The owner of a large yard wants a remote-operated night patrol robot, so that he can check the grounds from indoors. He will watch the picture of a wireless camera, light up what he sees, and drive off cats and raccoons with noise or a squirt of water. He builds one for his own use. The ground is mown lawn with roots and ruts, on dry evenings with dew.

He already owns the camera (52 mm across, 100 mm long, 1/4-20 UNC socket) and a wired flashlight (200 mm long, 35 mm barrel, 62 mm head). Both run on 12 V and must be aimed together. The robot must pass a garden gate and park under a bench.

He is a home machinist who works alone. He can't weld, and a single robot can't pay for moulds or dies.

| Need | Target or limit |
|---|---|
| Quantity | 1 a year |
| Size in every position | at most 1200 long, 1000 wide, 950 mm high |
| Mass | at most 30 kg |
| Speed on the level | at least 1 m/s |
| Stop from full speed | within 3 m |
| Slope, up and down | 8° |
| Bump under one wheel | 40 mm |
| Payload on the aiming head | 0.7 kg |
| Aim | at least 160° sideways, 40° up and down |
| Lens above ground | at least 400 mm |
| Water reach | at least 2 m |
| Supply and run time | 12 V, 1 h at 60 W average |
| Radio lost | starts to stop within 1 s |
| Parts and outside work | at most $1500 |

# The design

## What the yard asks of the wheels

I plan for 28 kg with water. On an 8° slope the weight pulls back with 28 × 9.81 × sin 8° = 38 N. Soft lawn, at an assumed rolling coefficient of 0.1, adds 27 N. On 180 mm wheel radius and two driven wheels that is 65 × 0.18 / 2 = 5.9 N m each.

A worm gearmotor rated at 8 N m and 70 rpm covers this and gives 1.3 m/s. Its 20 N m peak, set by the driver's current limit, pushes 20 / 0.18 = 111 N at the tyre. That force sizes the suspension.

## Three wheels, and a head that hangs

| Choice | Alternative | Why it loses |
|---|---|---|
| Two driven wheels and a caster | Four driven wheels | Two more gearmotors, wheels and hubs in place of the caster add about 5 kg: 32 kg before their arms and drivers, and more money |
| Head hung from booms ahead of the frame | Head standing on the roof | The tilt axis lies 234 mm from the plate that carries the head; above the roof it would be 1022 mm high |
| Parallel arms | One swing arm a side | The wheel would lean 18° over its full lift |
| Bolted tube frame | Welded frame | No welder |
| Lead-acid batteries | Lithium pack | Lighter, but the pack and its charger cost more |

The frame is 432 × 229 × 483 mm, of 19.05 mm square tube with 1.6 mm walls. Steel braces join the corners. Every screw that clamps a frame tube passes through a bonded sleeve, since it would otherwise squeeze the thin walls together.

The wheels stand far outboard, 768 mm between centres. The robot is 828 mm wide over the wheel bolts, and about 875 mm with both arms fully raised, within the 1000 mm allowed.

## Arms that take the push of a wheel

The front arms are 188 mm long and 40 mm apart. Bought coil-over shocks let each front wheel rise 53 mm and the caster 63 mm. Two light extension springs also run from the wheel carriers to a post at the front.

The wheel's centre lies 253 mm outboard of the inner pivots, so 111 N twists the front post with 28 N m. In an angle with a 6.35 mm wall that gives about half a degree; a 3.2 mm wall would give more than 3°. The push acts at the ground, 356 mm below the middle of these pivots, so the arms also take 40 N m of tipping. Each bears half of √(28² + 40²), or 24 N m. At the bush hole its section modulus is about 240 mm³, so the stress is about 100 MPa. The alloy yields at about 170 MPa, but fatigue at the hole's edge and blows from roots have yet to be worked out.

Each pivot is a bronze bush turning on a steel sleeve, which an M6 bolt clamps by its broad foot. The arm stays free however tight the bolt is.

## Aiming the camera and lamp

Both head axes use the same gearbox: a hobby servo, an 18-tooth pinion and a 90-tooth gear. Two 6801 bearings carry the shaft, and a potentiometer on its end measures the joint itself.

| Axis | Needed | Available |
|---|---|---|
| Tilt | 1.1 kg taken 78 mm below the axis, at 45°: 1.1 × 9.81 × 0.078 × 0.71 = 0.6 N m | 1.9 N m lasting, 5.6 N m peak |
| Pan | 2 kg about 35 mm off the axis, on the slope: 2 × 9.81 × 0.035 × sin 8° = 0.1 N m, and about as much to start it | as tilt |

At 5.6 N m the tooth force is 5.6 / 0.0315 = 178 N, or about 90 MPa at the root of the aluminium teeth, which yield at about 275 MPa. The pinion's take about 130 MPa, so its brass must be half-hard, with a yield of about 300 MPa. A slotted platform carries the load, and a knob clamps it at one of three heights.

## Making one of each

| Pieces | Material | Process | What it asks of the shape |
|---|---|---|---|
| Frame tubes, arms, posts, carriers | aluminium 6063-T6 | sawn and drilled in jigs | straight stock, holes square to its faces |
| Corner braces | steel DC01 | laser-cut, zinc-plated | flat |
| Side and switch plates | acrylic | laser-cut | flat |
| Top plate, board panel | polycarbonate | routed | rounded inside corners |
| Battery shelf; tray | ASA | routed; printed | flat; solid walls |
| Pivot sleeves; bushes | 42CrMo4; phosphor bronze | turned | round steps |
| Wheel hubs | steel C45 | turned, keyway broached | keyway open at both ends |
| Head gears; pinions | aluminium 6061-T6; brass | turned, hobbed | teeth open to the cutter |
| Head shafts | stainless 303 | turned | round steps |
| Platform, cradle cheek | aluminium 6061-T6 | laser-cut | flat |
| Head pads | foam | cut from 20 mm sheet | flat |

Nothing needs a mould or die. I buy the gearmotors, mower wheels, caster, shocks, servos, pump, horn, batteries and switch complete, because making any of them would cost more than the part.

## Power, leads and water

Two 6 V 10 Ah blocks in series feed the motors. A separate 12 V 7 Ah block feeds the electronics, so a hard start doesn't pull down the controller. One two-pole switch at the rear cuts both.

Each driver chops at 26 A. The motor leads pass through binding posts in the side plates and run along the upper arms. Boards, fuses and junction studs sit on one clear panel.

The hose and the leads of camera and lamp hang in loops from a tie under the top plate; the servos' leads loop from the head's post to its arm. The head turns only half a circle, so it needs no slip ring. The pump's inlet lies above the water in the bottle, so the pump must prime itself. With 1.3 bar left after its check valve, water leaves the 1 mm jet at up to √(2 × 130 000 / 1000) = 16 m/s, before losses.

## Building and servicing it alone

1. Bond the crush sleeves and bolt up the cage with its plates.
2. Add posts, shock tower and spine, then arms and shocks.
3. Fit gearmotors, hubs, wheels and caster.
4. Fit the board panel, batteries and bottle.
5. Build the head on the bench, zero both potentiometers, then glue on the foam pads. Fit the booms and top plate, and hang the head from the plate by four screws.
6. Run leads and hose.

The batteries are charged in place. To change one, cut its tie and lift it out sideways.

## Check against the brief

| Target | Verdict |
|---|---|
| Size | Met: about 1150 of 1200 mm long with the head's arm turned forward and the nose down, 875 of 1000 wide with both arms raised, 860 of 950 high with the nose up |
| Mass 30 kg | Estimated 27 kg plus 0.7 kg of water, which leaves about 2 kg for skids, soft rims, head stops and contactor; to be weighed |
| Speed 1 m/s | Met at the motor's rated speed: 1.3 m/s |
| Stop in 3 m | 1.32² / (2 × 0.4) = 2.2 m at the ramp that the control software, no part of this model, must hold; it must also cap the lightly loaded motors at 70 rpm; to be tested |
| Slope 8° | Torque met, 5.9 of 8 N m, or 5.9 × 30 / 28 = 6.3 at the full 30 kg; grip on dewy grass and downhill stops to be tested |
| Bump 40 mm | Stroke met, 53 and 63 mm; ride to be tested |
| Payload 0.7 kg | Met by the tilt drive, 0.6 of 1.9 N m; the platform's clamp on rough ground is to be tested |
| Aim | Met: 180°, and 45° each way; with the platform at its lowest, the lamp's tail passes the frame's front post by 24 mm |
| Lens 400 mm | Met at rest, about 500 mm with the lens down; with the front springs shut the nose dips and it falls to about 400 mm, so to be tested; if it falls short, the platform's lower settings must go |
| Water 2 m | To be tested |
| 1 h at 60 W | Two separate supplies, which give less than their nominal energy when emptied in an hour. Driving may take nearly all of the 60 Wh: 7 Ah blocks would give it only about 0.6 × 84 = 50 Wh, the 10 Ah blocks give 0.6 × 120 = 72 Wh for about 1 kg more; to be tested |
| Radio lost | The software must start the ramp after 0.5 s; to be tested |
| $1500 | Not shown: prices of parts and outside work must be summed before I order; served by stock tube, lead batteries and bought units |

Weak spots, each open until its change is made and tested:

- **Nosing over.** The centre of mass lies only about 90 mm behind the axle. I estimate that the robot tips forward at about 2.1 m/s² on the level, and sooner downhill. The software must hold stops and reverse starts to 0.4 m/s². A root or kerb can stop it harder, and nothing catches the nose then: a miss. Skids ahead of the wheels must do it; their reach, and their height over a 40 mm bump, have to be worked out.
- **Exposed head.** With its arm turned forward, its metal reaches 305 mm ahead of the frame, the bumper only 210 mm. The tilt servo and the arm's end would strike someone bare, so each wears 20 mm of foam. Turned back, that foam passes the front post by about 4 mm at rest; how much of this the flex of plate and booms takes has to be worked out. With the head hung 20 mm further back it would hit the post. The camera's hood and the lamp's rim are still bare and lead the bumper by up to 80 mm on level ground with the head tilted up: a miss. They need soft rims, whose shape has to be worked out so that they don't shade picture or beam.
- **Dew.** Gears and boards are open. The boards must get a protective coating, and dew is still to be tested.
- **Head limits.** They are left to software. If it fails, a servo can drive the lamp into the arm above it or tear the head's leads: a miss. Both joints need hard stops that bear the 5.6 N m peak.
- **No separate stop button.** The main switch is the only stop on the robot. A bystander may not find it in time: a miss. A red latching button on top must cut the motors' supply through a contactor; a contactor that breaks 52 A, its place and its leads have to be worked out, and so does how far the robot, which has no brakes, then coasts downhill.

The model that follows has no skids, soft rims, head stops, board coating, stop button or contactor yet. The robot isn't released without them, nor before I sum up mass and balance again; ramp, speed cap, skids and stop button come before the first drive.

design.py (build123d, millimetres) builds the pieces and their assembly, and ends with product, the parts list, where each made piece names the folder of its shop programs. Its other words: bodies: what moves as one, the first standing still; joins: how the copies of a body hold; joints: a tree, each at 0 in the pose drawn; stops: copies that meet at the end of a range; loops: pins that close a linkage; couples: gears, screws, belts and cables; rolls: how it runs on the floor; springs: their two ends; cables: drawn only; order: each copy with the way it comes from, and how far; show: about six seconds of the product at work; along: threaded on before the wire is fixed; yearly: how many are made in a year; spec: the ratings, loads, sizes and flows of such a product; drives: what moves each axis; tools: tool points with their payload. Part 1 of 4:

FILE: design.py
"""Three-wheeled night patrol robot: bolted tube frame, sprung parallel arms, worm gearmotors, pan-tilt head."""
from collections import defaultdict
from math import acos, atan2, ceil, cos, degrees, hypot, pi, radians, sin, sqrt, tan

from build123d import *


# ---------------------------------------------------------------- sizes
# The frame's front face is x = 0, +x is the rear, -y the robot's left.
CLEAR = {3: 3.4, 4: 4.5, 5: 5.5, 6: 6.6, 8: 9}  # clearance holes by thread
COARSE = {3: 0.5, 4: 0.7, 5: 0.8, 6: 1}  # pitches
WASHERS = {3: (3.2, 7, 0.5), 6: (6.4, 12, 1.6), 8: (8.4, 16, 1.6)}  # ISO 7089: bore, outside, thickness
WIDE_WASHERS = {4: (4.3, 12, 1), 6: (6.4, 18, 1.6)}  # ISO 7093
SMALL_WASHER_T, WASHER_T = WIDE_WASHERS[4][2], WIDE_WASHERS[6][2]
LEAD_IN, BLOCK_LEAD_IN, SLIP = 0.4, 0.8, 0.04  # chamfers, and what comes off a shaft for a slip fit
THREAD_CUT, RELIEF = 0.7, 2  # chamfer and relief groove of a turned thread of pitch 1: depth and width

# Frame
TUBE, TUBE_WALL = 19.05, 1.6
HALF = TUBE / 2
# Each screw through a frame tube clamps a crush sleeve, which goes in through one wall, is bonded there and stands on the other
CRUSH, CRUSH_L, CRUSH_PLAY = {4: (6, 0.75), 5: (8, 1.2), 6: (10, 1.5)}, TUBE - TUBE_WALL, 0.1  # outside and wall, by thread
ANGLE, ANGLE_WALL = 31.75, 3.2
POST_WALL = 6.35
FRAME_L, FRAME_W, FRAME_H, Z_BASE = 432, 229, 483, 280
Y_SIDE = FRAME_W / 2
Y_RAIL = Y_SIDE - HALF
Z_ROOF = Z_BASE + FRAME_H
Z_LOW, Z_MID, Z_TOP = Z_BASE + HALF, 480.5, Z_ROOF - HALF
RAIL_L, CROSS_L = FRAME_L - 2 * TUBE, FRAME_W - 2 * TUBE
BRACE_LEG, BRACE_W, BRACE_T = 60, 13, 1.5
BRACE_HOLES = (22, 52)  # from the corner's centre
END_BRACE_HOLES = (15.5, 45.5)  # on the uprights: staggered, so that crossing screws pass each other, with room for a socket over the rail
SPARE_HOLES, SPARE_LOW_HOLES = (608, 638), (375, 404)  # heights of the empty holes in the uprights' sides; the low ones in front only
SPARE_END, SPARE_RAIL_X, SPARE_CROSS_Y = 80, 331, 22  # more of them: from an upright's end, in the bottom rails and in the front cross tubes
PLATE_W, PLATE_T = 72, 5
PLATE_H = Z_MID + HALF - Z_BASE
POST_PITCH, POST_STUD = 19.05, 6  # binding posts, at the standard pitch of a dual banana plug
JACK_X, JACK_Z = 35, 428
SWITCH_Y, SWITCH_Z, SWITCH_BUSH = 72, 445, 12
X_ARM = 85.5  # middle plane of the front arms and the shock tower
Z_TOWER, TOWER_L, TOWER_TIE_Y = Z_MID - TUBE, 452, 60
Z_SPINE, SPINE_X0, SPINE_L = Z_MID + TUBE, 71, 468
X_DROP, DROP_Z0, DROP_EYE_Z = TUBE + HALF, 148, 172
BOOM_X0, BOOM_L = -183, 341
BOOM_TIP_SCREW, BOOM_SCREWS = -146, (41, 137)
TOP_T, Z_DECK = 6, Z_ROOF + TUBE
BUMPER_OD, BUMPER_ID, BUMPER_TIE_Y = 54, 24, 72
TIE_W, TIE_T, TIE_HOLE = 4.8, 1.2, 6
CLIP_WALL, CLIP_HOLE = 1.6, 11  # small angle brackets
CABLE_BRACKET_X0, CABLE_BRACKET_L = 33, 75
LEAD_TIE_W, LEAD_TIE_T, LEAD_ROOM = 2.5, 1, 7.2  # hold the head's leads on the bracket, the pan post and the pan arm
HOSE_TIE_AT, HOSE_TIE_ROOM, HOSE_TIE_HOLE = (-8, -38), (10, 6.4), 4  # holds hose and leads under the top plate, on the side that the pan arm never reaches

# Pivots: a bolt clamps a sleeve on its broad foot, which bears 23 N m when the tyre slips; the arm turns on it in a greased bush
GAP = 3.2  # between an arm and what it hangs on
PIVOT_L, PIVOT_PLAY = TUBE + 2 * GAP, 0.3  # sleeve and wide washer together, and the bush's end play
SLEEVE_L, SLEEVE_D, SLEEVE_BORE, SLEEVE_FOOT, SLEEVE_FOOT_T = PIVOT_L - WASHER_T, 11.88, 6.1, 19, 2.2
BUSH_SEAT, BUSH_PRESS, BUSH_BORE, BUSH_FLANGE, BUSH_FLANGE_T = 14, 0.06, 12, 18, GAP - SLEEVE_FOOT_T
BUSH_L = SLEEVE_L - SLEEVE_FOOT_T - PIVOT_PLAY
SHOCK_SPACER, SPACER_D = 6.4, 12  # the spacer stands out of the tube so far; it goes on through the tube like a crush sleeve

# Suspension
ARM_L, ARM_DROOP, ARM_END, ARM_PITCH, ARM_SHOCK = 188, 32, 12, 40, 133
Y_PIVOT, Z_PIVOT = 131, 376
LINK_L, LINK_DROOP, LINK_SHOCK = 200, 30, 140
X_LINK, Z_LINK = 449, 422
X_POST = X_ARM + HALF + GAP  # front face of the side posts
POST_SCREW = 19  # from an angle's heel to its frame screws
Y_KNEE = Y_PIVOT + ARM_L * cos(radians(ARM_DROOP))
Z_KNEE = Z_PIVOT - ARM_L * sin(radians(ARM_DROOP))
X_HOCK = X_LINK + LINK_L * cos(radians(LINK_DROOP))
Z_HOCK = Z_LINK - LINK_L * sin(radians(LINK_DROOP))
X_CARRIER, CARRIER_Z0, CARRIER_L, KNEE_INSET = X_ARM - HALF - GAP, 138, 156, 16
Y_CARRIER = Y_KNEE - KNEE_INSET
EYE_X, EYE_Z, EYE_R, EYE_WIRE, EYE_STAND, EYE_THREAD, EYE_SHANKS = 52, 286, 8, 4.4, 20, 8, (12, 28)
DOOR_SPRING_OD, DOOR_SPRING_WIRE = 13, 1.4
CHEEK_L, CHEEK_INSET, FOOT_L, FOOT_WALL, FOOT_SCREW_Y, FOOT_SCREW_Z = 114, 17, 90, 4.8, 31, 16
X_CHEEK = X_HOCK + CHEEK_INSET  # rear face of the caster post

# Shock, a bought coil-over with oil damping, along z from the lower eye
SHOCK_L, SHOCK_BUMP, SHOCK_DROOP = 161, 30, 4  # as it stands under the robot's weight, and its stroke in and out from there
SHOCK_D, SHOCK_NOSE, SHOCK_BODY_Z = 22, 11, 82
EYE_FLAT = 10  # the flats of an eye reach so far past its centre
GLAND_L, GLAND_HEAD_T, GLAND_FLATS = 8, 4, 18
BUFFER_D, BUFFER_T = 24, 6
ROD_D, SHOCK_BORE, PISTON_T, RUN_PLAY = 8, 14, 8, 0.06
SEAT_Z, SEAT_T, SEAT_D, SPIGOT_D, SPIGOT_L, NECK_D = 24, 4, 35, 26, 4, 14
NECK_Z = SHOCK_BODY_Z - GLAND_HEAD_T - BUFFER_T - SHOCK_BUMP
PISTON_Z = SHOCK_BODY_Z + GLAND_L + SHOCK_DROOP
COIL_OD, COIL_WIRE, COIL_TURNS, COIL_FREE = 34, 3.5, 7, 95
COIL_FITTED = {"Shock spring": 81, "Rear shock spring": 90}  # set by the collars to what each corner carries: 92 N in front, 33 N behind
COLLAR_D, COLLAR_T, COLLAR_NOTCH, COLLAR_NOTCHES = 46, 6, 6, 6
SHOCK_OFFSET = TUBE + SHOCK_SPACER + GAP  # from an arm's middle plane to the shock's
Y_SHOCK_FOOT = Y_PIVOT + ARM_SHOCK * cos(radians(ARM_DROOP))
Z_SHOCK_FOOT = Z_PIVOT - ARM_SHOCK * sin(radians(ARM_DROOP))
Y_SHOCK_TOP = Y_SHOCK_FOOT - sqrt(SHOCK_L**2 - (Z_TOWER - Z_SHOCK_FOOT) ** 2)
X_REAR_FOOT = X_LINK + LINK_SHOCK * cos(radians(LINK_DROOP))
Z_REAR_FOOT = Z_LINK - LINK_SHOCK * sin(radians(LINK_DROOP))
X_REAR_TOP = X_REAR_FOOT - sqrt(SHOCK_L**2 - (Z_SPINE - Z_REAR_FOOT) ** 2)

# Drive
WHEEL_R, TYRE_W, RIM_R, RIM_W, WINDOW_R, TREAD_PITCHES, TREAD_DEPTH = 180, 46, 144, 40, 129, 56, 2.5
X_AXLE, Y_WHEEL = 117, 384
NAVE_D, NAVE_W, NAVE_RECESS, SPOKES, SPOKE_W, SPOKE_T, WHEEL_PCD = 78, 56, 3, 6, 21, 8, 56
AXLE_D, AXLE_SHOULDER, AXLE_IN, AXLE_TAP, KEY, KEY_L = 12, 15, 98, 14, 4, 20  # shoulder, tapped end and DIN 6885 key 4 x 4
HUB_D, HUB_T, HUB_BOSS, HUB_L, HUB_SET = 72, 5, 28, 30, 17
# A pilot, screwed to the axle's end, holds the hub against the shoulder and centres the wheel
HUB_RECESS, HUB_RECESS_T, WHEEL_BORE, PILOT_PLAY, PILOT_L, PILOT_FLOOR, PILOT_SINK = 20, 3, 12.7, 0.1, 18, 4, 9
WHEEL_SLEEVE, WHEEL_SLEEVE_L = (9, 1.2), NAVE_W - NAVE_RECESS  # the wheel bolts clamp these, not the plastic
Y_HUB = Y_WHEEL - NAVE_W / 2
BOX_W, BOX_H, BOX_SCREW, WORM_OFFSET, WORM_D, WORM_RATIO = 58, 72, 26, 30, 14, 50
CAN_D, CAN_Z0, CAN_L, CAN_CAP, CAN_WALL, ROTOR_D = 66, 45, 104, 13, 4, 44  # the can is the magnets' yoke

# Caster
CASTER_R, CASTER_W, CASTER_RIM_R, CASTER_TRAIL, CASTER_TURN = 113, 66, 66, 45, -41
X_SWIVEL, Z_CASTER, CASTER_PLATE, CASTER_HOLES = 612, 267, (125, 100, 4), (95, 72)
FORK_W, FORK_T = 78, 4

# Batteries
SHELF_X0, SHELF_L, SHELF_T, SHELF_SCREWS = 135, 260, 6, (150, 345)
Z_SHELF = Z_BASE + TUBE + SHELF_T
TRAY_X, TRAY_W, TRAY_H, TRAY_T, TRAY_RIM, TRAY_DRAFT, TRAY_R = 272, 184, 38, 2, 5, 7, 10
TRAY_L = 246
TRAY_SCREWS = ((TRAY_X, -50), (TRAY_X, 50))
TRAY_EYE, TRAY_EYE_Z, TRAY_EYES = 4, 23, (218, 299)  # small holes in the side walls, and one in each end wall
CELL_L, CELL_H, DRIVE_CELL_W, LOGIC_CELL_W = 151, 94, 50, 65
X_DRIVE_CELLS, X_LOGIC_CELL = 217, 332
STRAP_HOLES = [(x + side * (w + TIE_T) / 2, 0) for x, w in ((X_DRIVE_CELLS, 2 * DRIVE_CELL_W), (X_LOGIC_CELL, LOGIC_CELL_W)) for side in (-1, 1)]

# Clear panel and what it carries, as (x, z)
PANEL_X0, PANEL_T = 108, 6
PANEL_Z0, PANEL_Z1 = Z_SPINE - HALF, Z_TOP - HALF - 1
Y_PANEL = -HALF - PANEL_T
PANEL_SCREWS = (128, 385)
BOARD_T, BOARD_SPACER, DRIVER_SPACER = 1.6, 6, 4
CONTROLLER_AT, CONTROLLER = (180, 690), (84, 54)
RELAY_AT, RELAY_BOARD, RELAY_PITCH = (283, 605), (58, 150), 16.8
DRIVER_AT, DRIVER_BOARD = ((134, 557), (199, 571)), (50, 50)
BOARD_INSET = 3.8  # mounting holes from the edges
# Connectors on the boards: x, y and turn; a terminal block's mouth faces -y before it is turned
CONTROLLER_PLUGS = {"supply": (36, 9, 90), "servo supply": (-36, -11, 270), "relays": (-17, 21, 90), "left driver": (-24.5, -22.5, 0), "right driver": (-5.5, -22.5, 0),
                    "pan": (-37.5, 1, 90), "tilt": (-37.5, 12.5, 90), "sensor": (1, 22.5, 0)}
RELAY_PLUGS = {"supply": (-23.3, 36, 270), "signals": (-23, -4, 0), **{k: (23.3, (3.5 - k) * RELAY_PITCH, 90) for k in range(8)}}
DRIVER_PLUGS = {"supply": (-10.4, -16.3, 0), "motor": (10.4, -16.3, 0), "signals": (7, 21.3, 0), "fan": (-11.5, 21.3, 0)}
DRIVER_WIRES, MOTOR_LIMIT = ["IN_A", "GND", "IN_B", "ENABLE", "CURRENT"], 26  # the cores of a driver's lead, and the amperes at which it chops
SINK_W, SINK_LEG, SINK_T, SINK_MID, SINK_SCREW_X, SINK_SCREW_Z = 60, 22, 3, 34, 16, 14
SINK_VENT, SINK_VENTS, SINK_VENT_PCD = 7, 8, 30  # over the fan's blades
THERMAL_PAD, THERMAL_PAD_Y = (25, 12), 1  # between the sink and the copper under the four MOSFETs
FAN, FAN_T, FAN_HOLES, GUARD_T = 40, 20, 32, 1.2
REGULATOR_AT, REGULATOR, FUSE_AT, FUSE_BLOCK = (156, 635), (24, 28, 14), (194, 635), (48, 28, 24)
HORN_AT, HORN_D = (128, 606), 92
STUDS = {"drive plus": ((162, 523), (75, 235, 300)), "earth": ((200, 519), (30, 150, 215, 270, 330)), "drive feed": ((233, 528), (90, 270)),
         "logic plus": ((336, 621), (20, 110, 235)), "logic earth": ((340, 675), (90, 180, 270))}  # with the angles of their ring terminals
BOTTLE_D, BOTTLE_H, BOTTLE_NECK, BOTTLE_CAP, BOTTLE_TIES = 74, 195, 32, 36, (553, 649)
X_BOTTLE, Y_BOTTLE, BOTTLE_TIE_X = FRAME_L + TIE_T + BOTTLE_D / 2, -HALF - PANEL_T / 2, FRAME_L - TUBE - 7
TIE_EYE, TIE_EYE_T = 10, 2  # the screw eye on a bottle tie
PUMP_AT, PUMP_D, PUMP_L, PUMP_SCREWS = (59, 60), 28, 115, 18
SENSOR_AT, SENSOR, SENSOR_SCREWS = (120, 8), (36, 42, 41), 33

# Head
X_PAN, PAN_POSE, TILT_POSE, Z_PAN, Z_TILT = -155, 33, 12, 708, 548
BEAM_W, BEAM_H, BEAM_WALL = 38.1, 25.4, 3.2
ARM_X0, ARM_X1, LEG_X0, LEG_AT = -26, 135, -28, 102.5
LEG_X1, LEG_MID = Z_PAN - BEAM_H - Z_TILT, LEG_AT + BEAM_H / 2
PLUG_H, PLUG_PLAY, PLUG_SCREWS, PLUG_SIDE_Z = 12, 0.2, (10, 18), 6  # plug in the corner of the beams
ARM_SLEEVE, ARM_SLEEVE_L = (5, 0.8), BEAM_H - BEAM_WALL  # crush sleeves under the plug's screws
LEG_PORT_X, LEG_PORT_D, END_HOLE, END_HOLE_D = 113, 13, 5, 3
MODULE, PINION_Z, GEAR_Z, BACKLASH = 0.7, 18, 90, 0.06
MESH = MODULE * (PINION_Z + GEAR_Z) / 2
GEAR_LIFT, GEAR_W, PINION_W, GEAR_PCD, GEAR_BOSS = 7, 6.4, 8, 20, 14.5
LIGHTEN_PCD, LIGHTEN_D, LIGHTEN_N = 44, 11, 8
GEAR_HUB_D, GEAR_HUB_T, GEAR_HUB_PILOT = 32, 5, 2
Z_HUB_FACE = GEAR_LIFT + GEAR_W + GEAR_HUB_T
SERVO_L, SERVO_W, SERVO_UP, SERVO_DOWN, SERVO_NOSE, SERVO_EAR, SERVO_EAR_T, SERVO_R = 59, 29, 6, 47, 13, 7.5, 2.5, 3.5
SERVO_MID = MESH - SERVO_NOSE + SERVO_L / 2
SERVO_HOLES = [(SERVO_MID + a * (SERVO_L / 2 + 4), b * 7) for a in (-1, 1) for b in (-1, 1)]
SERVO_WINDOW = (SERVO_L + 0.6, SERVO_W + 0.6)
LEAD_NOTCH, LEAD_NOTCH_W, LEAD_NOTCH_R = 5, 7, 3.2  # at both ends of the window, under the ears: the servo's leads pass through
SPLINE_D, SPLINE_ROOT, SPLINE_N = 5.9, 5.3, 24  # 24-tooth servo spline
SHAFT_D, BEARING_OD, BEARING_W, INNER_RING = 12, 21, 5, 14.9  # bearing 6801
SEAT_PLAY, SHAFT_PRESS = 0.02, 0.01  # H7 and m5: only the inner rings are tight, and the bearings have C3 clearance
SHAFT_WAIST, GEAR_KEY_L, GEAR_KEY_Z, GEAR_KEY_TURN = 11.6, 8, 9, 45  # the key lies between two of the gear's screws
CARTRIDGE_D, CARTRIDGE_FLANGE, CARTRIDGE_UP, CARTRIDGE_OUT, CARTRIDGE_BORE, CARTRIDGE_THREAD_L = 26, 30, 4, 4, 18.5, 6
FINE, SPANNER = 1, 27  # pitch of that thread, and the flats on cartridge and cap
Z_LOW_BEARING = -26
SHAFT_HEAD_T, SHAFT_TAP, POT_SOCKET, POT_PILOT, END_PLAY = 2, 14, 18, 5.8, 0.15
CAP_D, CAP_DEPTH, CAP_FLOOR = 31, 6.5, 5
# The feedback potentiometer slides into the cap. A set screw on its shaft's flat ties it to the head shaft, and is reached through a hole in the cartridge;
# with the joint at mid range its body is turned to half its resistance, and locked by the cap's set screw
POT_D, POT_H, POT_BUSH, POT_SHAFT, POT_SHAFT_L, POT_FLAT, POT_SET_Z, KEY_HOLE = 17, 7, 7, 6, 25, 1.5, -16, 3
PAN_POST, PAN_POST_WALL, PAN_FOOT_H, PAN_FLANGE_T, PAN_TIE, FOOT_SIDE, FOOT_SIDE_Z = 40, 3, 20, 2, 11.5, 8, 6
POST_SEAT, POST_SEAT_T, POST_SEAT_R, POST_SEAT_RELIEF, PAN_TIE_MOUTH = PAN_POST + 0.3, 1, 1.8, 3, 6  # the post's seat in the top plate, and the countersinks that catch its long screws
Z_PAN_POST = Z_PAN + Z_HUB_FACE + PAN_FLANGE_T
PAN_POST_L, POST_PORT_Z, POST_LEADS_Z, ARM_LEADS_X = Z_DECK + POST_SEAT_T - Z_PAN_POST, 20, 25, 94
Y_CHEEK = -(LEG_AT - Z_HUB_FACE)  # on the cradle: x forward, y to the left, z up, from where the axes cross
CRADLE_W, CRADLE_T, CRADLE_UP, CRADLE_DOWN, KNOB_Z, KNOB_STEP = 32, 6, 18, 97, -52, 8  # at its lowest the lamp's tail passes the drop post by 24
DECK_X0, DECK_X1, DECK_Y1, DECK_Z, DECK_T = -68, 42, 46, -33, 5
SLOT_W, SLOT_PITCH, SLOT_X0, SLOT_X1, SLOTS = 6.6, 13, -56, 28, (-4, -3, -2, -1, 0, 1, 2)
BLOCK_L, BLOCK_W, BLOCK_H, BLOCK_SCREW, CRADLE_PLAY = 44, 18, 22, 14, 0.3
CAMERA_Z, CAMERA_D, CAMERA_X0, CAMERA_X1, STAND_X, STAND_D, STAND_H = 10, 52, -34, 66, 14, 14, 12
TRIPOD = (6.35, 1.27)  # 1/4-20 UNC camera socket
LAMP_Z, LAMP_D, LAMP_BARREL, LAMP_X0, LAMP_NECK, LAMP_X1, LAMP_CLAMP_X = -62, 62, 35, -118, -12, 82, -32
NOZZLE_X, HOLDER, HOLDER_H, NOZZLE_Z = 24, 12, 23, 17
NOZZLE_HEAD, NOZZLE_HEAD_L, NOZZLE_THREAD, NOZZLE_BORE, JET = 9, 9, 6, 2.5, 1
BARB_D, BARB_NECK, BARB_L = 4.8, 4.2, 10  # for hose of 4 mm bore
HOSE, CLIP_W, CLIP_T, CLIP_AT = 6, 4, 0.5, 5  # a spring clip holds the hose on each barb, so far behind its tip

UP = (Align.CENTER, Align.CENTER, Align.MIN)
DOWN = (Align.CENTER, Align.CENTER, Align.MAX)
X, Y, Z = Vector(1, 0, 0), Vector(0, 1, 0), Vector(0, 0, 1)


def corners(w, h):
    return [(a * w / 2, b * h / 2) for a in (-1, 1) for b in (-1, 1)]


def circle(pcd, count, start=0):
    return [(pcd / 2 * cos(radians(start + 360 * k / count)), pcd / 2 * sin(radians(start + 360 * k / count))) for k in range(count)]


def board_holes(size):
    """At the corners; a long board has one more among its terminals."""
    return corners(size[0] - 2 * BOARD_INSET, size[1] - 2 * BOARD_INSET) + [(size[0] / 2 - BOARD_INSET, 0)] * (size[1] > 100)


def section(points):
    """Half section of a round piece, (radius, z), to be revolved about z."""
    with BuildSketch(Plane.XZ) as sketch:
        Polygon(*points, align=None)
    return sketch.sketch


def turned(points):
    with BuildPart() as piece:
        revolve(section(points), Axis.Z)
    return piece.part


def relieved(d, tip, shoulder):
    """Half section of a thread from its chamfered tip to the relief groove at its shoulder."""
    r, root, way = d / 2, d / 2 - THREAD_CUT, 1 if shoulder > tip else -1
    return [(root, tip), (r, tip + way * THREAD_CUT), (r, shoulder - way * RELIEF), (root, shoulder - way * RELIEF), (root, shoulder)]


def drilled(blank, holes):
    """holes: (mouth, direction, diameter, depth, tapped); a tapped hole is drawn at its thread's diameter."""
    with BuildPart() as piece:
        add(blank)
        for mouth, way, d, depth, tapped in holes:
            with Locations(Plane(mouth, z_dir=way)):
                Cylinder(d / 2, depth, align=UP, mode=Mode.SUBTRACT)
    return piece.part


def threads_of(holes):
    return [thread(False, d, COARSE[d], mouth, Vector(mouth) + Vector(way) * depth) for mouth, way, d, depth, tapped in holes if tapped]


def thread(male, d, pitch, start, end):
    return {"male": male, "d": d, "pitch": pitch, "from": list(start), "to": list(end)}


def axial(male, d, pitch, z0, z1):
    return thread(male, d, pitch, (0, 0, z0), (0, 0, z1))


# ---------------------------------------------------------------- frame tubes: length, holes along y, holes along z as (x, the screw's thread or the kind of hole)
def both_ends(length, offsets, kind=4):
    return [(x, kind) for o in offsets for x in (o, length - o)]


RAIL_ENDS = both_ends(RAIL_L, [o - HALF for o in BRACE_HOLES])
CROSS_ENDS = both_ends(CROSS_L, [o - HALF for o in BRACE_HOLES])
UPRIGHT_SIDE = both_ends(FRAME_H, [HALF + o for o in BRACE_HOLES]) + [(Z_MID + o - Z_BASE, 4) for o in BRACE_HOLES] + [(z - Z_BASE, "spare") for z in SPARE_HOLES]
UPRIGHT_END = both_ends(FRAME_H, [HALF + o for o in END_BRACE_HOLES])
RAIL_POST = [(X_POST + POST_SCREW - TUBE, 5)]
Y_REAR_POST = HALF + GAP
TOWER_TIES = ((-TOWER_TIE_Y, 5), (0, 6), (TOWER_TIE_Y, 5))
REAR_POST_HOLE = [(CROSS_L / 2 + Y_REAR_POST + POST_SCREW, 5)]


def arm_holes(length, shock=None):
    return length + 2 * ARM_END, both_ends(length + 2 * ARM_END, [ARM_END], "bush") + ([(ARM_END + shock, "shock")] if shock else []), []


TUBES = {
    "Front upright": (FRAME_H, UPRIGHT_SIDE + [(z - Z_BASE, "spare") for z in SPARE_LOW_HOLES], UPRIGHT_END + both_ends(FRAME_H, [SPARE_END], "spare")),
    "Rear upright": (FRAME_H, UPRIGHT_SIDE + [(SPARE_END, "spare")], UPRIGHT_END + [(Z_MID - o - Z_BASE, 4) for o in END_BRACE_HOLES]),
    "Bottom rail": (RAIL_L, RAIL_ENDS + RAIL_POST + [(SPARE_RAIL_X - TUBE, "spare")], [(x - TUBE, 4) for x in SHELF_SCREWS]),
    "Middle rail": (RAIL_L, RAIL_ENDS + RAIL_POST, []),
    "Top rail": (RAIL_L, RAIL_ENDS, [(x - TUBE, 5) for x in BOOM_SCREWS]),
    "Front cross tube": (CROSS_L, CROSS_ENDS + [(CROSS_L / 2, 5)] + both_ends(CROSS_L, [CROSS_L / 2 - SPARE_CROSS_Y], "spare"), []),
    "Rear bottom tube": (CROSS_L, CROSS_ENDS + REAR_POST_HOLE, []),
    "Rear middle tube": (CROSS_L, CROSS_ENDS + REAR_POST_HOLE, [(CROSS_L / 2, 5)]),
    "Rear top tube": (CROSS_L, CROSS_ENDS, [(CROSS_L / 2 + Y_PANEL - CLIP_HOLE, 4)]),
    "Middle cross tube": (CROSS_L, [], [(CROSS_L / 2 + y, size) for y, size in TOWER_TIES]),
    "Shock tower": (TOWER_L, both_ends(TOWER_L, [TOWER_L / 2 - Y_PIVOT], 6) + both_ends(TOWER_L, [TOWER_L / 2 - Y_SHOCK_TOP], "shock"), [(TOWER_L / 2 + y, size) for y, size in TOWER_TIES]),
    "Spine": (SPINE_L, [(x - SPINE_X0, 5) for x in PANEL_SCREWS] + [(X_REAR_TOP - SPINE_X0, "shock")], [(X_ARM - SPINE_X0, 6), (FRAME_L - HALF - SPINE_X0, 5)]),
    "Drop post": (Z_ROOF - DROP_Z0, [], [(z - DROP_Z0, 5) for z in (DROP_EYE_Z, Z_LOW, Z_TOP)]),
    "Boom": (BOOM_L, [], [(x - BOOM_X0, 5) for x in (BOOM_TIP_SCREW, *BOOM_SCREWS)]),
    "Upper arm": arm_holes(ARM_L, ARM_SHOCK),
    "Lower arm": arm_holes(ARM_L),
    "Upper link": arm_holes(LINK_L, LINK_SHOCK),
    "Lower link": arm_holes(LINK_L),
}


THROUGH = {**CLEAR, "spare": CLEAR[4], "bush": BUSH_SEAT, "shock": CLEAR[6]}
SLEEVE_SEATS = {**{size: d + CRUSH_PLAY for size, (d, wall) in CRUSH.items()}, "shock": SPACER_D + CRUSH_PLAY}


def tube_mouths(name):
    length, along_y, along_z = TUBES[name]
    return [((x, HALF, 0), -Y, kind) for x, kind in along_y] + [((x, 0, HALF), -Z, kind) for x, kind in along_z]


def tube_holes(name):
    mouths = tube_mouths(name)
    return [(at, way, THROUGH[kind], TUBE, False) for at, way, kind in mouths] + [(at, way, SLEEVE_SEATS[kind], TUBE_WALL, False) for at, way, kind in mouths if kind in SLEEVE_SEATS]


def make_tube(name):
    with BuildPart() as tube:
        with BuildSketch(Plane.YZ):
            Rectangle(TUBE, TUBE)
            Rectangle(TUBE - 2 * TUBE_WALL, TUBE - 2 * TUBE_WALL, mode=Mode.SUBTRACT)
        extrude(amount=TUBES[name][0])
    return drilled(tube.part, tube_holes(name))


def make_crush_sleeve(size):
    d, wall = CRUSH[size]
    return ring(d - 2 * wall, d, CRUSH_L)


# ---------------------------------------------------------------- angles: length, legs and wall, holes in the y leg and in the z leg as (x, from the heel, d)
STOCK_ANGLE, SMALL_ANGLE = (ANGLE, ANGLE, ANGLE_WALL), (TUBE, TUBE, CLIP_WALL)
POST_FRAME_HOLES = [(z - Z_BASE, POST_SCREW, CLEAR[5]) for z in (Z_LOW, Z_MID)]
FOOT_BOLT = X_SWIVEL + CASTER_HOLES[0] / 2 - X_CHEEK
ANGLES = {
    "Right post": (PLATE_H, (ANGLE, ANGLE, POST_WALL), POST_FRAME_HOLES, [(z - Z_BASE, Y_PIVOT - Y_SIDE, CLEAR[6]) for z in (Z_PIVOT - ARM_PITCH, Z_PIVOT, Z_TOWER)]),
    "Rear post": (PLATE_H, STOCK_ANGLE, [(z - Z_BASE, X_LINK - FRAME_L, CLEAR[6]) for z in (Z_LINK - ARM_PITCH, Z_LINK)], POST_FRAME_HOLES),
    "Right carrier": (CARRIER_L, STOCK_ANGLE, [(z - CARRIER_Z0, KNEE_INSET, CLEAR[6]) for z in (WHEEL_R - BOX_SCREW, WHEEL_R + BOX_SCREW, Z_KNEE - ARM_PITCH, Z_KNEE)],
                      [(z - CARRIER_Z0, X_CARRIER - EYE_X, CLEAR[5]) for z in (WHEEL_R - BOX_SCREW, WHEEL_R + BOX_SCREW, EYE_Z)]),
    "Right cheek": (CHEEK_L, STOCK_ANGLE, [(FOOT_SCREW_Z, FOOT_SCREW_Y - Y_REAR_POST, CLEAR[5])],
                    [(z - Z_CASTER, CHEEK_INSET, CLEAR[6]) for z in (Z_HOCK - ARM_PITCH, Z_HOCK)]),
    "Caster foot": (FOOT_L, (ANGLE, ANGLE, FOOT_WALL), [(FOOT_L / 2 + s * CASTER_HOLES[1] / 2, FOOT_BOLT, CLEAR[8]) for s in (-1, 1)], [(FOOT_L / 2 + s * FOOT_SCREW_Y, FOOT_SCREW_Z, CLEAR[5]) for s in (-1, 1)]),
    "Panel bracket": (TUBE, SMALL_ANGLE, [(HALF, CLIP_HOLE, CLEAR[4])], [(HALF, CLIP_HOLE, CLEAR[4])]),
    "Cable bracket": (CABLE_BRACKET_L, SMALL_ANGLE, [(BOOM_SCREWS[0] - CABLE_BRACKET_X0, HALF, CLEAR[5])], [(CABLE_BRACKET_L - CLIP_HOLE, CLIP_HOLE, CLEAR[4])]),
}
MIRRORED = {"Left post": "Right post", "Left carrier": "Right carrier", "Left cheek": "Right cheek"}


def angle_holes(name):
    length, legs, in_y, in_z = ANGLES[name]
    return [((x, y, 0), Z, d, legs[2], False) for x, y, d in in_y] + [((x, 0, z), Y, d, legs[2], False) for x, z, d in in_z]


def angle_blank(length, legs):
    w, h, wall = legs
    with BuildPart() as angle:
        with BuildSketch(Plane.YZ):
            Polygon((0, 0), (w, 0), (w, wall), (wall, wall), (wall, h), (0, h), align=None)
        extrude(amount=length)
    return angle.part


def make_angle(name):
    return drilled(angle_blank(*ANGLES[name][:2]), angle_holes(name))


def make_left_angle(name):
    right = MIRRORED[name]
    with BuildPart() as angle:
        add(make_angle(right))
        mirror(about=Plane.YZ.offset(ANGLES[right][0] / 2), mode=Mode.REPLACE)
    return angle.part


# ---------------------------------------------------------------- flat pieces
def brace(upright_holes):
    with BuildPart() as piece:
        with BuildSketch() as outline:
            with Locations((-BRACE_W / 2, -BRACE_W / 2)):
                Rectangle(BRACE_LEG + BRACE_W / 2, BRACE_W, align=Align.MIN)
                Rectangle(BRACE_W, BRACE_LEG + BRACE_W / 2, align=Align.MIN)
            fillet(outline.vertices(), 1)
            with Locations(*[(o, 0) for o in BRACE_HOLES], *[(0, o) for o in upright_holes]):
                Circle(CLEAR[4] / 2, mode=Mode.SUBTRACT)
        extrude(amount=BRACE_T)
    return piece.part


def make_side_brace():
    return brace(BRACE_HOLES)


def make_end_brace():
    return brace(END_BRACE_HOLES)


def plate(x0, y0, x1, y1, thickness, holes, corner=2):
    """holes: (x, y, d)"""
    with BuildPart() as piece:
        with BuildSketch():
            with Locations(((x0 + x1) / 2, (y0 + y1) / 2)):
                RectangleRounded(x1 - x0, y1 - y0, corner)
            for x, y, d in holes:
                with Locations((x, y)):
                    Circle(d / 2, mode=Mode.SUBTRACT)
        extrude(amount=thickness)
    return piece.part


PLATE_RAIL_HOLES = [(HALF + o, z - Z_BASE, CLEAR[4]) for o in BRACE_HOLES for z in (Z_LOW, Z_MID)]
SWITCH_PLATE_W = Y_SIDE - Y_REAR_POST - ANGLE - 1


def make_side_plate():
    posts = [(JACK_X, JACK_Z - Z_BASE + s * POST_PITCH / 2, CLEAR[POST_STUD]) for s in (-1, 1)]
    return plate(0, 0, PLATE_W, PLATE_H, PLATE_T, PLATE_RAIL_HOLES + [(HALF, HALF + o, CLEAR[4]) for o in BRACE_HOLES] + posts)


def make_switch_plate():
    upright = [(HALF, z, CLEAR[4]) for o in END_BRACE_HOLES for z in (HALF + o, Z_MID - Z_BASE - o)]
    return plate(0, 0, SWITCH_PLATE_W, PLATE_H, PLATE_T, PLATE_RAIL_HOLES + upright + [(Y_SIDE - SWITCH_Y, SWITCH_Z - Z_BASE, SWITCH_BUSH + 0.4)])


PUMP_HOLES = [(PUMP_AT[0] + s * PUMP_SCREWS, PUMP_AT[1]) for s in (-1, 1)]
SENSOR_HOLES = [(SENSOR_AT[0], SENSOR_AT[1] + s * SENSOR_SCREWS) for s in (-1, 1)]
PAN_TIES = [(X_PAN + x, y) for x, y in corners(2 * PAN_TIE, 2 * PAN_TIE)]
TOP_PLATE_HOLES = ([(x, s * Y_RAIL, CLEAR[5]) for x in (BOOM_TIP_SCREW, *BOOM_SCREWS) for s in (-1, 1)] + [(x, y, CLEAR[4]) for x, y in PAN_TIES + PUMP_HOLES + SENSOR_HOLES]
                   + [(BOOM_X0 + (BUMPER_OD + TIE_T) / 2, s * BUMPER_TIE_Y, TIE_HOLE) for s in (-1, 1)] + [(*SENSOR_AT, 8)]
                   + [(HOSE_TIE_AT[0], HOSE_TIE_AT[1] + s * (HOSE_TIE_ROOM[0] + LEAD_TIE_T) / 2, HOSE_TIE_HOLE) for s in (-1, 1)])
SEAT_RELIEFS = [(X_PAN + x, y) for x, y in corners(*[POST_SEAT - POST_SEAT_R] * 2)]  # room for the post's sharp corners


def make_top_plate():
    blank = plate(BOOM_X0, -Y_SIDE, BOOM_X0 + BOOM_L, Y_SIDE, TOP_T, TOP_PLATE_HOLES)
    with BuildPart() as top:
        add(blank)
        with BuildSketch():
            with Locations((X_PAN, 0)):
                RectangleRounded(POST_SEAT, POST_SEAT, POST_SEAT_R)
            with Locations(*SEAT_RELIEFS):
                Circle(POST_SEAT_RELIEF / 2)
        extrude(amount=POST_SEAT_T, mode=Mode.SUBTRACT)
    return top.part


def about(at, points):
    return [(at[0] + x, at[1] + y) for x, y in points]


BOARD_POSTS = about(CONTROLLER_AT, board_holes(CONTROLLER)) + about(RELAY_AT, board_holes(RELAY_BOARD))
REGULATOR_HOLES = [(0, s * (REGULATOR[1] / 2 + 4)) for s in (-1, 1)]
FUSE_HOLES = [(0, s * (FUSE_BLOCK[1] / 2 + 4)) for s in (-1, 1)]
PANEL_TAPS = BOARD_POSTS + about(REGULATOR_AT, REGULATOR_HOLES) + about(FUSE_AT, FUSE_HOLES)
SINK_SCREWS = [p for at in DRIVER_AT for p in about(at, [(s * SINK_SCREW_X, -SINK_SCREW_Z) for s in (-1, 1)])]
PANEL_BRACKET_AT, PANEL_PORT_AT = (FRAME_L - HALF, Z_TOP - HALF - CLIP_HOLE), (240, 700)
PANEL_HOLES = ([(x, Z_SPINE, CLEAR[5]) for x in PANEL_SCREWS] + [(*p, CLEAR[3]) for p in SINK_SCREWS] + [(*at, CLEAR[4]) for at, _ in STUDS.values()]
               + [(*PANEL_BRACKET_AT, CLEAR[4]), (*HORN_AT, CLEAR[6]), (*PANEL_PORT_AT, 12)] + [(BOTTLE_TIE_X, z, CLEAR[4]) for z in BOTTLE_TIES])


def make_board_panel():
    return plate(PANEL_X0, PANEL_Z0, FRAME_L, PANEL_Z1, PANEL_T, PANEL_HOLES + [(*p, 3) for p in PANEL_TAPS])


TRAY_HOLES = [(*p, CLEAR[4]) for p in TRAY_SCREWS] + [(*p, TIE_HOLE) for p in STRAP_HOLES]
SHELF_HOLES = [(x, s * Y_RAIL, CLEAR[4]) for x in SHELF_SCREWS for s in (-1, 1)] + TRAY_HOLES


def make_battery_shelf():
    return plate(SHELF_X0, -Y_SIDE, SHELF_X0 + SHELF_L, Y_SIDE, SHELF_T, SHELF_HOLES)


def tray_form(inset):
    """The tray's solid form, inset from its outer skin."""
    flare = (TRAY_H - inset) * tan(radians(TRAY_DRAFT))
    length, width = TRAY_L - 2 * (TRAY_RIM + inset), TRAY_W - 2 * (TRAY_RIM + inset)
    with BuildPart() as form:
        with BuildSketch(Plane.XY.offset(inset)):
            RectangleRounded(length - 2 * flare, width - 2 * flare, TRAY_R - inset)
        with BuildSketch(Plane.XY.offset(TRAY_H)):
            RectangleRounded(length, width, TRAY_R - inset + flare)
        loft(ruled=True)
        fillet(form.edges().group_by(Axis.Z)[0], 2 * TRAY_T - inset)
    return form.part


TRAY_FLOOR_HOLES = [((x - TRAY_X, y, 0), Z, d, TRAY_T, False) for x, y, d in TRAY_HOLES]
TRAY_WALL_HOLES = [((x - TRAY_X, -TRAY_W / 2, TRAY_EYE_Z), Y, TRAY_EYE, TRAY_W, False) for x in TRAY_EYES] + [((-TRAY_L / 2, 0, TRAY_EYE_Z), X, TRAY_EYE, TRAY_L, False)]


def make_battery_tray():
    outer, inner = tray_form(0), tray_form(TRAY_T)
    with BuildPart() as tray:
        add(outer)
        with BuildSketch(Plane.XY.offset(TRAY_H)):
            RectangleRounded(TRAY_L, TRAY_W, TRAY_R + 2 * TRAY_RIM)
        extrude(amount=-TRAY_T)
        add(inner, mode=Mode.SUBTRACT)
    return drilled(tray.part, TRAY_FLOOR_HOLES + TRAY_WALL_HOLES)


def bumper_section():
    """Slit foam tube, opened where it is pushed over the top plate and the boom tips."""
    with BuildSketch(Plane.YZ) as sketch:
        Circle(BUMPER_OD / 2)
        Circle(BUMPER_ID / 2, mode=Mode.SUBTRACT)
        with Locations((0, TOP_T / 2)):
            Rectangle(BUMPER_OD, BUMPER_OD, align=(Align.MIN, Align.MAX), mode=Mode.SUBTRACT)
    return sketch.sketch


def make_bumper():
    with BuildPart() as bumper:
        extrude(bumper_section(), FRAME_W, dir=X)
    return bumper.part


# ---------------------------------------------------------------- pivots and shocks
def make_pivot_bush():
    r, bore, flange = (BUSH_SEAT + BUSH_PRESS) / 2, BUSH_BORE / 2, BUSH_FLANGE / 2
    return turned([(bore, 0), (flange, 0), (flange, BUSH_FLANGE_T), (r, BUSH_FLANGE_T), (r, BUSH_L - LEAD_IN), (r - LEAD_IN, BUSH_L), (bore, BUSH_L)])


def make_pivot_sleeve():
    r, bore, foot = SLEEVE_D / 2, SLEEVE_BORE / 2, SLEEVE_FOOT / 2
    return turned([(bore, 0), (foot, 0), (foot, SLEEVE_FOOT_T), (r, SLEEVE_FOOT_T), (r, SLEEVE_L - LEAD_IN), (r - LEAD_IN, SLEEVE_L), (bore, SLEEVE_L)])


def ring(bore, outside, height):
    with BuildPart() as piece:
        Cylinder(outside / 2, height, align=UP)
        Hole(bore / 2)
    return piece.part


def make_shock_spacer():
    return ring(CLEAR[6], SPACER_D, SHOCK_SPACER + CRUSH_L)


def eye_hole(z):
    return [((0, HALF, z), -Y, BUSH_SEAT, TUBE, False)]


def with_eye(blank, z, way):
    """Two flats as wide as an arm, and the seat of a pivot bush; way: toward the free end."""
    with BuildPart() as piece:
        add(blank)
        with Locations(*[(0, s * TUBE, z + way * (SHOCK_D - EYE_FLAT)) for s in (-1, 1)]):
            Box(SHOCK_D, TUBE, 2 * SHOCK_D, mode=Mode.SUBTRACT)
    return drilled(piece.part, eye_hole(z))


NOSE_R = 5


def make_shock_body():
    """Its oil, valves and seals are left out"""
    with BuildPart() as body:
        with Locations((0, 0, SHOCK_BODY_Z)):
            Cylinder(SHOCK_D / 2, SHOCK_L + SHOCK_NOSE - SHOCK_BODY_Z, align=UP)
        fillet(body.edges().group_by(Axis.Z)[-1], NOSE_R)
        chamfer(body.edges().group_by(Axis.Z)[0], THREAD_CUT)
        extrude(Pos(0, 0, SHOCK_BODY_Z) * hexagon(GLAND_FLATS), -GLAND_HEAD_T)
        with Locations((0, 0, SHOCK_BODY_Z + GLAND_L)):
            Cylinder(SHOCK_BORE / 2, SHOCK_DROOP + PISTON_T + SHOCK_BUMP + 2, align=UP, mode=Mode.SUBTRACT)
            Cylinder(ROD_D / 2, GLAND_L + GLAND_HEAD_T, align=DOWN, mode=Mode.SUBTRACT)
    return with_eye(body.part, SHOCK_L, 1)


def make_shock_rod():
    """With its eye, spring seat and piston."""
    r, seat, spigot, neck, low = SHOCK_D / 2, SEAT_D / 2, SPIGOT_D / 2, NECK_D / 2, SEAT_Z - SEAT_T
    stem, piston, top = (ROD_D - RUN_PLAY) / 2, (SHOCK_BORE - RUN_PLAY) / 2, PISTON_Z + PISTON_T
    with BuildPart() as rod:
        revolve(section([(0, -SHOCK_NOSE), (r, -SHOCK_NOSE), (r, low), (seat, low), (seat, SEAT_Z), (spigot, SEAT_Z), (spigot, SEAT_Z + SPIGOT_L), (neck, SEAT_Z + SPIGOT_L),
                         (neck, NECK_Z), (stem, NECK_Z), (stem, PISTON_Z), (piston, PISTON_Z), (piston, top), (0, top)]), Axis.Z)
        fillet(rod.edges().group_by(Axis.Z)[0], NOSE_R)
    return with_eye(rod.part, 0, -1)


def make_shock_buffer():
    return ring(ROD_D + 1, BUFFER_D, BUFFER_T)


def make_shock_collar():
    bore, rim, spigot = SHOCK_D / 2, COLLAR_D / 2, SPIGOT_D / 2
    with BuildPart() as collar:
        revolve(section([(bore, -SPIGOT_L), (spigot, -SPIGOT_L), (spigot, 0), (rim, 0), (rim, COLLAR_T), (bore, COLLAR_T)]), Axis.Z)
        with Locations(*circle(COLLAR_D, COLLAR_NOTCHES, 30)):
            Hole(COLLAR_NOTCH / 2)
    return collar.part


def make_shock_spring(length):
    """An open coil whose last turns are ground flat."""
    with BuildPart() as spring:
        with BuildLine():
            coil = Helix(length / (COIL_TURNS + 1), length, (COIL_OD - COIL_WIRE) / 2)
        with BuildSketch(Plane(coil @ 0, z_dir=coil % 0)):
            Circle(COIL_WIRE / 2)
        sweep(is_frenet=True)
        Box(2 * COIL_OD, 2 * COIL_OD, length, align=UP, mode=Mode.INTERSECT)
    return spring.part


# ---------------------------------------------------------------- wheel hub
KEYWAY_TO = AXLE_D / 2 + 1.8
HUB_HOLES = [((x, y, 0), Z, CLEAR[6], HUB_T, False) for x, y in circle(WHEEL_PCD, 4, 45)] + [((HUB_BOSS / 2, 0, HUB_SET), -X, 5, HUB_BOSS / 2 - KEYWAY_TO + 0.5, True)]


def make_wheel_hub():
    bore, recess, flange, boss = AXLE_D / 2, HUB_RECESS / 2, HUB_D / 2, HUB_BOSS / 2
    with BuildPart() as hub:
        revolve(section([(bore, HUB_RECESS_T), (recess, HUB_RECESS_T), (recess, LEAD_IN), (recess + LEAD_IN, 0), (flange, 0), (flange, HUB_T), (boss, HUB_T), (boss, HUB_L - 1), (boss - 1, HUB_L),
                         (bore + LEAD_IN, HUB_L), (bore, HUB_L - LEAD_IN)]), Axis.Z)
        Box(KEYWAY_TO, KEY, HUB_L, align=(Align.MIN, Align.CENTER, Align.MIN), mode=Mode.SUBTRACT)
    return drilled(hub.part, HUB_HOLES)


PILOT_FLANGE_T = HUB_RECESS_T - 0.2  # it stays under the hub's face


def make_wheel_pilot():
    bore, sink, r, flange = CLEAR[5] / 2, PILOT_SINK / 2, (WHEEL_BORE - PILOT_PLAY) / 2, (HUB_RECESS - SLIP) / 2
    return turned([(bore, 0), (flange, 0), (flange, PILOT_FLANGE_T), (r, PILOT_FLANGE_T), (r, PILOT_L - BLOCK_LEAD_IN), (r - BLOCK_LEAD_IN, PILOT_L), (sink, PILOT_L), (sink, PILOT_FLOOR), (bore, PILOT_FLOOR)])


def make_wheel_sleeve():
    d, wall = WHEEL_SLEEVE
    return ring(d - 2 * wall, d, WHEEL_SLEEVE_L)


# ---------------------------------------------------------------- head: a joint's frame has z toward the gear, x toward the servo, z = 0 on the tube
def servo_window():
    with BuildSketch() as sketch:
        with Locations((SERVO_MID, 0)):
            RectangleRounded(*SERVO_WINDOW, SERVO_R)
            RectangleRounded(SERVO_WINDOW[0] + 2 * LEAD_NOTCH, LEAD_NOTCH_W, LEAD_NOTCH_R)
    return sketch.sketch


def beam(x0, x1, holes):
    window = servo_window()
    with BuildPart() as tube:
        with BuildSketch(Plane.YZ.offset(x0)):
            with Locations((0, -BEAM_H / 2)):
                Rectangle(BEAM_W, BEAM_H)
                Rectangle(BEAM_W - 2 * BEAM_WALL, BEAM_H - 2 * BEAM_WALL, mode=Mode.SUBTRACT)
        extrude(amount=x1 - x0)
        with BuildSketch():
            Circle(CARTRIDGE_SEAT / 2)
            add(window)
        extrude(amount=-BEAM_H, mode=Mode.SUBTRACT)
    return drilled(tube.part, holes)


def across(x, d):
    return ((x, BEAM_W / 2, -BEAM_H / 2), -Y, d, BEAM_W, False)


def tie_holes(middle, inward, wall):
    """Two holes side by side along x, through which a lead tie is threaded."""
    return [(Vector(middle) + X * s * (LEAD_ROOM + LEAD_TIE_T) / 2, inward, CLEAR[3], wall, False) for s in (-1, 1)]


ARM_LEADS, POST_LEADS = (ARM_LEADS_X, -BEAM_W / 2, -BEAM_H / 2), (0, PAN_POST / 2, POST_LEADS_Z)
CARTRIDGE_SEAT = CARTRIDGE_D + 0.1
SERVO_TAPS = [((x, y, 0), -Z, 3, BEAM_WALL, True) for x, y in SERVO_HOLES]
ARM_HOLES = (SERVO_TAPS + [((LEG_MID + x, y, 0), -Z, d, depth, False) for d, depth in ((CLEAR[3], BEAM_H), (ARM_SLEEVE[0] + CRUSH_PLAY, BEAM_WALL)) for x, y in corners(*PLUG_SCREWS)]
             + [across(x, END_HOLE_D) for x in (ARM_X0 + END_HOLE, ARM_X1 - END_HOLE)] + tie_holes(ARM_LEADS, Y, BEAM_WALL))
LEG_HOLES = SERVO_TAPS + [across(LEG_X1 - PLUG_SIDE_Z, CLEAR[3]), across(LEG_X0 + END_HOLE, END_HOLE_D), ((LEG_PORT_X, 0, 0), -Z, LEG_PORT_D, BEAM_WALL, False)]


def make_pan_arm():
    return beam(ARM_X0, ARM_X1, ARM_HOLES)


def make_arm_sleeve():
    d, wall = ARM_SLEEVE
    return ring(d - 2 * wall, d, ARM_SLEEVE_L)


def make_tilt_leg():
    return beam(LEG_X0, LEG_X1, LEG_HOLES)


def block(size, holes):
    with BuildPart() as piece:
        Box(*size, align=UP)
    return drilled(piece.part, holes)


LEG_PLUG = (BEAM_H - 2 * BEAM_WALL - PLUG_PLAY, BEAM_W - 2 * BEAM_WALL - PLUG_PLAY, PLUG_H)
LEG_PLUG_HOLES = [((x, y, PLUG_H), -Z, 3, PLUG_H, True) for x, y in corners(*PLUG_SCREWS)] + [((0, s * LEG_PLUG[1] / 2, PLUG_H - PLUG_SIDE_Z), -s * Y, 3, 6, True) for s in (-1, 1)]


def make_leg_plug():
    with BuildPart() as plug:
        Box(*LEG_PLUG, align=UP)
        chamfer(plug.edges().group_by(Axis.Z)[0], BLOCK_LEAD_IN)
    return drilled(plug.part, LEG_PLUG_HOLES)


PAD_T, SERVO_PAD_L = 20, SERVO_MID + SERVO_L / 2 - LEG_X0  # foam on what leads the bumper when the arm is turned forward


def make_servo_pad():
    return block((SERVO_PAD_L, SERVO_W, PAD_T), [])


def make_arm_pad():
    return block((PAD_T, BEAM_W, BEAM_H), [])


def foot_sides(half, z=FOOT_SIDE_Z):
    """Mouth and inward direction of the two screws in each face of the pan post."""
    return [(way * half + way.cross(Z) * s * FOOT_SIDE + Z * z, -way) for way in (X, Y, -X, -Y) for s in (-1, 1)]

def gear_screw_holes(thickness):
    return [((x, y, thickness), -Z, CLEAR[3], thickness, False) for x, y in circle(GEAR_PCD, 4)]


PAN_FOOT = (PAN_POST - 2 * PAN_POST_WALL - PLUG_PLAY,) * 2 + (PAN_FOOT_H,)
PAN_FOOT_TIES = corners(2 * PAN_TIE, 2 * PAN_TIE)
PAN_FOOT_HOLES = (gear_screw_holes(PAN_FOOT_H) + [((0, 0, PAN_FOOT_H), -Z, SHAFT_D, PAN_FOOT_H, False)] + [(at, way, 3, 6, True) for at, way in foot_sides(PAN_FOOT[0] / 2)]
                  + [((x, y, PAN_FOOT_H), -Z, 4, 9.5, True) for x, y in PAN_FOOT_TIES])
PAN_POST_HOLES = ([(at, way, CLEAR[3], PAN_POST_WALL, False) for at, way in foot_sides(PAN_POST / 2, FOOT_SIDE_Z - PAN_FLANGE_T)]
                  + [((-PAN_POST / 2, s * PAN_TIE, POST_PORT_Z), X, CLEAR[3], PAN_POST_WALL, False) for s in (-1, 1)] + tie_holes(POST_LEADS, -Y, PAN_POST_WALL))


def make_pan_foot():
    with BuildPart() as foot:
        Box(*PAN_FOOT, align=UP)
        chamfer(foot.edges().group_by(Axis.Z)[-1], BLOCK_LEAD_IN)
        Box(PAN_POST, PAN_POST, PAN_FLANGE_T, align=UP)
        with Locations(*[(x, y, PAN_FOOT_H) for x, y in PAN_FOOT_TIES]):
            Cone(0, PAN_TIE_MOUTH / 2, PAN_TIE_MOUTH / 2, align=DOWN, mode=Mode.SUBTRACT)
    return drilled(foot.part, PAN_FOOT_HOLES)


def make_pan_post():
    with BuildPart() as post:
        with BuildSketch():
            Rectangle(PAN_POST, PAN_POST)
            Rectangle(PAN_POST - 2 * PAN_POST_WALL, PAN_POST - 2 * PAN_POST_WALL, mode=Mode.SUBTRACT)
        extrude(amount=PAN_POST_L)
    return drilled(post.part, PAN_POST_HOLES)


CARTRIDGE_END = -BEAM_H - CARTRIDGE_OUT


def with_flats(blank, z0, height):
    """Two spanner flats, facing y."""
    with BuildPart() as piece:
        add(blank)
        with Locations(*[(0, s * SPANNER, z0) for s in (-1, 1)]):
            Box(SPANNER, SPANNER, height, align=UP, mode=Mode.SUBTRACT)
    return piece.part


CARTRIDGE_HOLES = [((-CARTRIDGE_D / 2, 0, POT_SET_Z), X, KEY_HOLE, (CARTRIDGE_D - CARTRIDGE_BORE) / 2 + 1, False)]  # toward the beam's open end


def cartridge_blank():
    seat, bore, r, flange = (BEARING_OD + SEAT_PLAY) / 2, CARTRIDGE_BORE / 2, CARTRIDGE_D / 2, CARTRIDGE_FLANGE / 2
    upper, lower = CARTRIDGE_UP - BEARING_W, Z_LOW_BEARING + BEARING_W
    return turned([(seat + LEAD_IN, CARTRIDGE_END), (r - THREAD_CUT, CARTRIDGE_END), (r, CARTRIDGE_END + THREAD_CUT), (r, 0), (flange, 0), (flange, CARTRIDGE_UP), (seat + LEAD_IN, CARTRIDGE_UP), (seat, CARTRIDGE_UP - LEAD_IN),
                   (seat, upper), (bore, upper), (bore, lower), (seat, lower), (seat, CARTRIDGE_END + LEAD_IN)])


def make_bearing_cartridge():
    return drilled(with_flats(cartridge_blank(), 0, CARTRIDGE_UP), CARTRIDGE_HOLES)


CAP_H = CAP_DEPTH + CAP_FLOOR
CAP_SET_Z = CAP_FLOOR / 2 - CAP_H
CAP_HOLES = [((-CAP_D / 2, 0, CAP_SET_Z), X, 3, (CAP_D - POT_BUSH) / 2 + 0.5, True)]


def cap_blank():
    r, bore, bush = CAP_D / 2, CARTRIDGE_D / 2, POT_BUSH / 2
    return turned([(bore, 0), (bore, -CAP_DEPTH), (bush, -CAP_DEPTH), (bush, LEAD_IN - CAP_H), (bush + LEAD_IN, -CAP_H), (r - LEAD_IN, -CAP_H), (r, LEAD_IN - CAP_H), (r, 0)])


def make_cartridge_cap():
    return drilled(with_flats(cap_blank(), -CAP_H, CAP_FLOOR), CAP_HOLES)


SHAFT_Z0, SHAFT_Z1 = Z_LOW_BEARING - SHAFT_HEAD_T, GEAR_LIFT + GEAR_W + GEAR_HUB_PILOT
SHAFT_SEAT, KEY_TOP = SHAFT_D + SHAFT_PRESS, KEYWAY_TO - 0.2
# Between the bearing seats the shaft is relieved, as (diameter, z); the ramps lead the lower bearing on
WAIST = [(SHAFT_SEAT, Z_LOW_BEARING + BEARING_W), (SHAFT_WAIST, Z_LOW_BEARING + BEARING_W + 1), (SHAFT_WAIST, CARTRIDGE_UP - BEARING_W - 1), (SHAFT_SEAT, CARTRIDGE_UP - BEARING_W)]
SHAFT_HOLES = [((SHAFT_WAIST / 2, 0, POT_SET_Z), -X, 3, (SHAFT_WAIST - POT_SHAFT) / 2 + 0.5, True)]


def shaft_blank(waist=()):
    seat, neck, head = SHAFT_SEAT / 2, (SHAFT_D - SLIP) / 2, GEAR_BOSS / 2
    return turned([(0, SHAFT_Z0), (head, SHAFT_Z0), (head, Z_LOW_BEARING), (seat, Z_LOW_BEARING), *[(d / 2, z) for d, z in waist], (seat, CARTRIDGE_UP), (neck, CARTRIDGE_UP + LEAD_IN),
                   (neck, SHAFT_Z1 - LEAD_IN), (neck - LEAD_IN, SHAFT_Z1), (0, SHAFT_Z1)])


def make_head_shaft():
    blank, key = shaft_blank(WAIST), make_key(GEAR_KEY_L)
    with BuildPart() as shaft:
        add(blank)
        with Locations((0, 0, SHAFT_Z1)):
            Hole(5 / 2, SHAFT_TAP)
        with Locations((0, 0, SHAFT_Z0)):
            Cylinder(POT_SHAFT / 2, POT_SOCKET, align=UP, mode=Mode.SUBTRACT)
            Cylinder(POT_PILOT / 2, POT_SOCKET + 1, align=UP, mode=Mode.SUBTRACT)
            Cone(POT_SHAFT / 2 + LEAD_IN, POT_SHAFT / 2, LEAD_IN, align=UP, mode=Mode.SUBTRACT)
        with Locations((KEY_TOP, 0, GEAR_KEY_Z)):
            add(key, mode=Mode.SUBTRACT)
    return drilled(shaft.part, SHAFT_HOLES)


def gear_outline(teeth):
    """Involute teeth of 20 degrees, one centred on +x."""
    pitch_r, involute = MODULE * teeth / 2, lambda a: tan(a) - a
    base, tip, root = pitch_r * cos(radians(20)), pitch_r + MODULE, pitch_r - 1.25 * MODULE
    start = max(base, root)

    def point(r, k, side):
        half = (pi * MODULE / 2 - BACKLASH) / (2 * pitch_r) + involute(radians(20)) - involute(acos(base / max(r, base)))
        a = 2 * pi * k / teeth + side * half
        return r * cos(a), r * sin(a)

    with BuildSketch() as sketch:
        with BuildLine():
            for k in range(teeth):
                for side in (-1, 1):
                    ThreePointArc(*[point(r, k, side) for r in (start, (start + tip) / 2, tip)])
                    if root < start:
                        Line(point(root, k, side), point(start, k, side))
                Line(point(tip, k, -1), point(tip, k, 1))
                Line(point(root, k, 1), point(root, k + 1, -1))
        make_face()
    return sketch.sketch


GEAR_BOSS_L = GEAR_LIFT - CARTRIDGE_UP - END_PLAY
GEAR_HOLES = [((x, y, GEAR_W), -Z, 3, GEAR_W, True) for x, y in circle(GEAR_PCD, 4)] + [((x, y, GEAR_W), -Z, LIGHTEN_D, GEAR_W, False) for x, y in circle(LIGHTEN_PCD, LIGHTEN_N)]
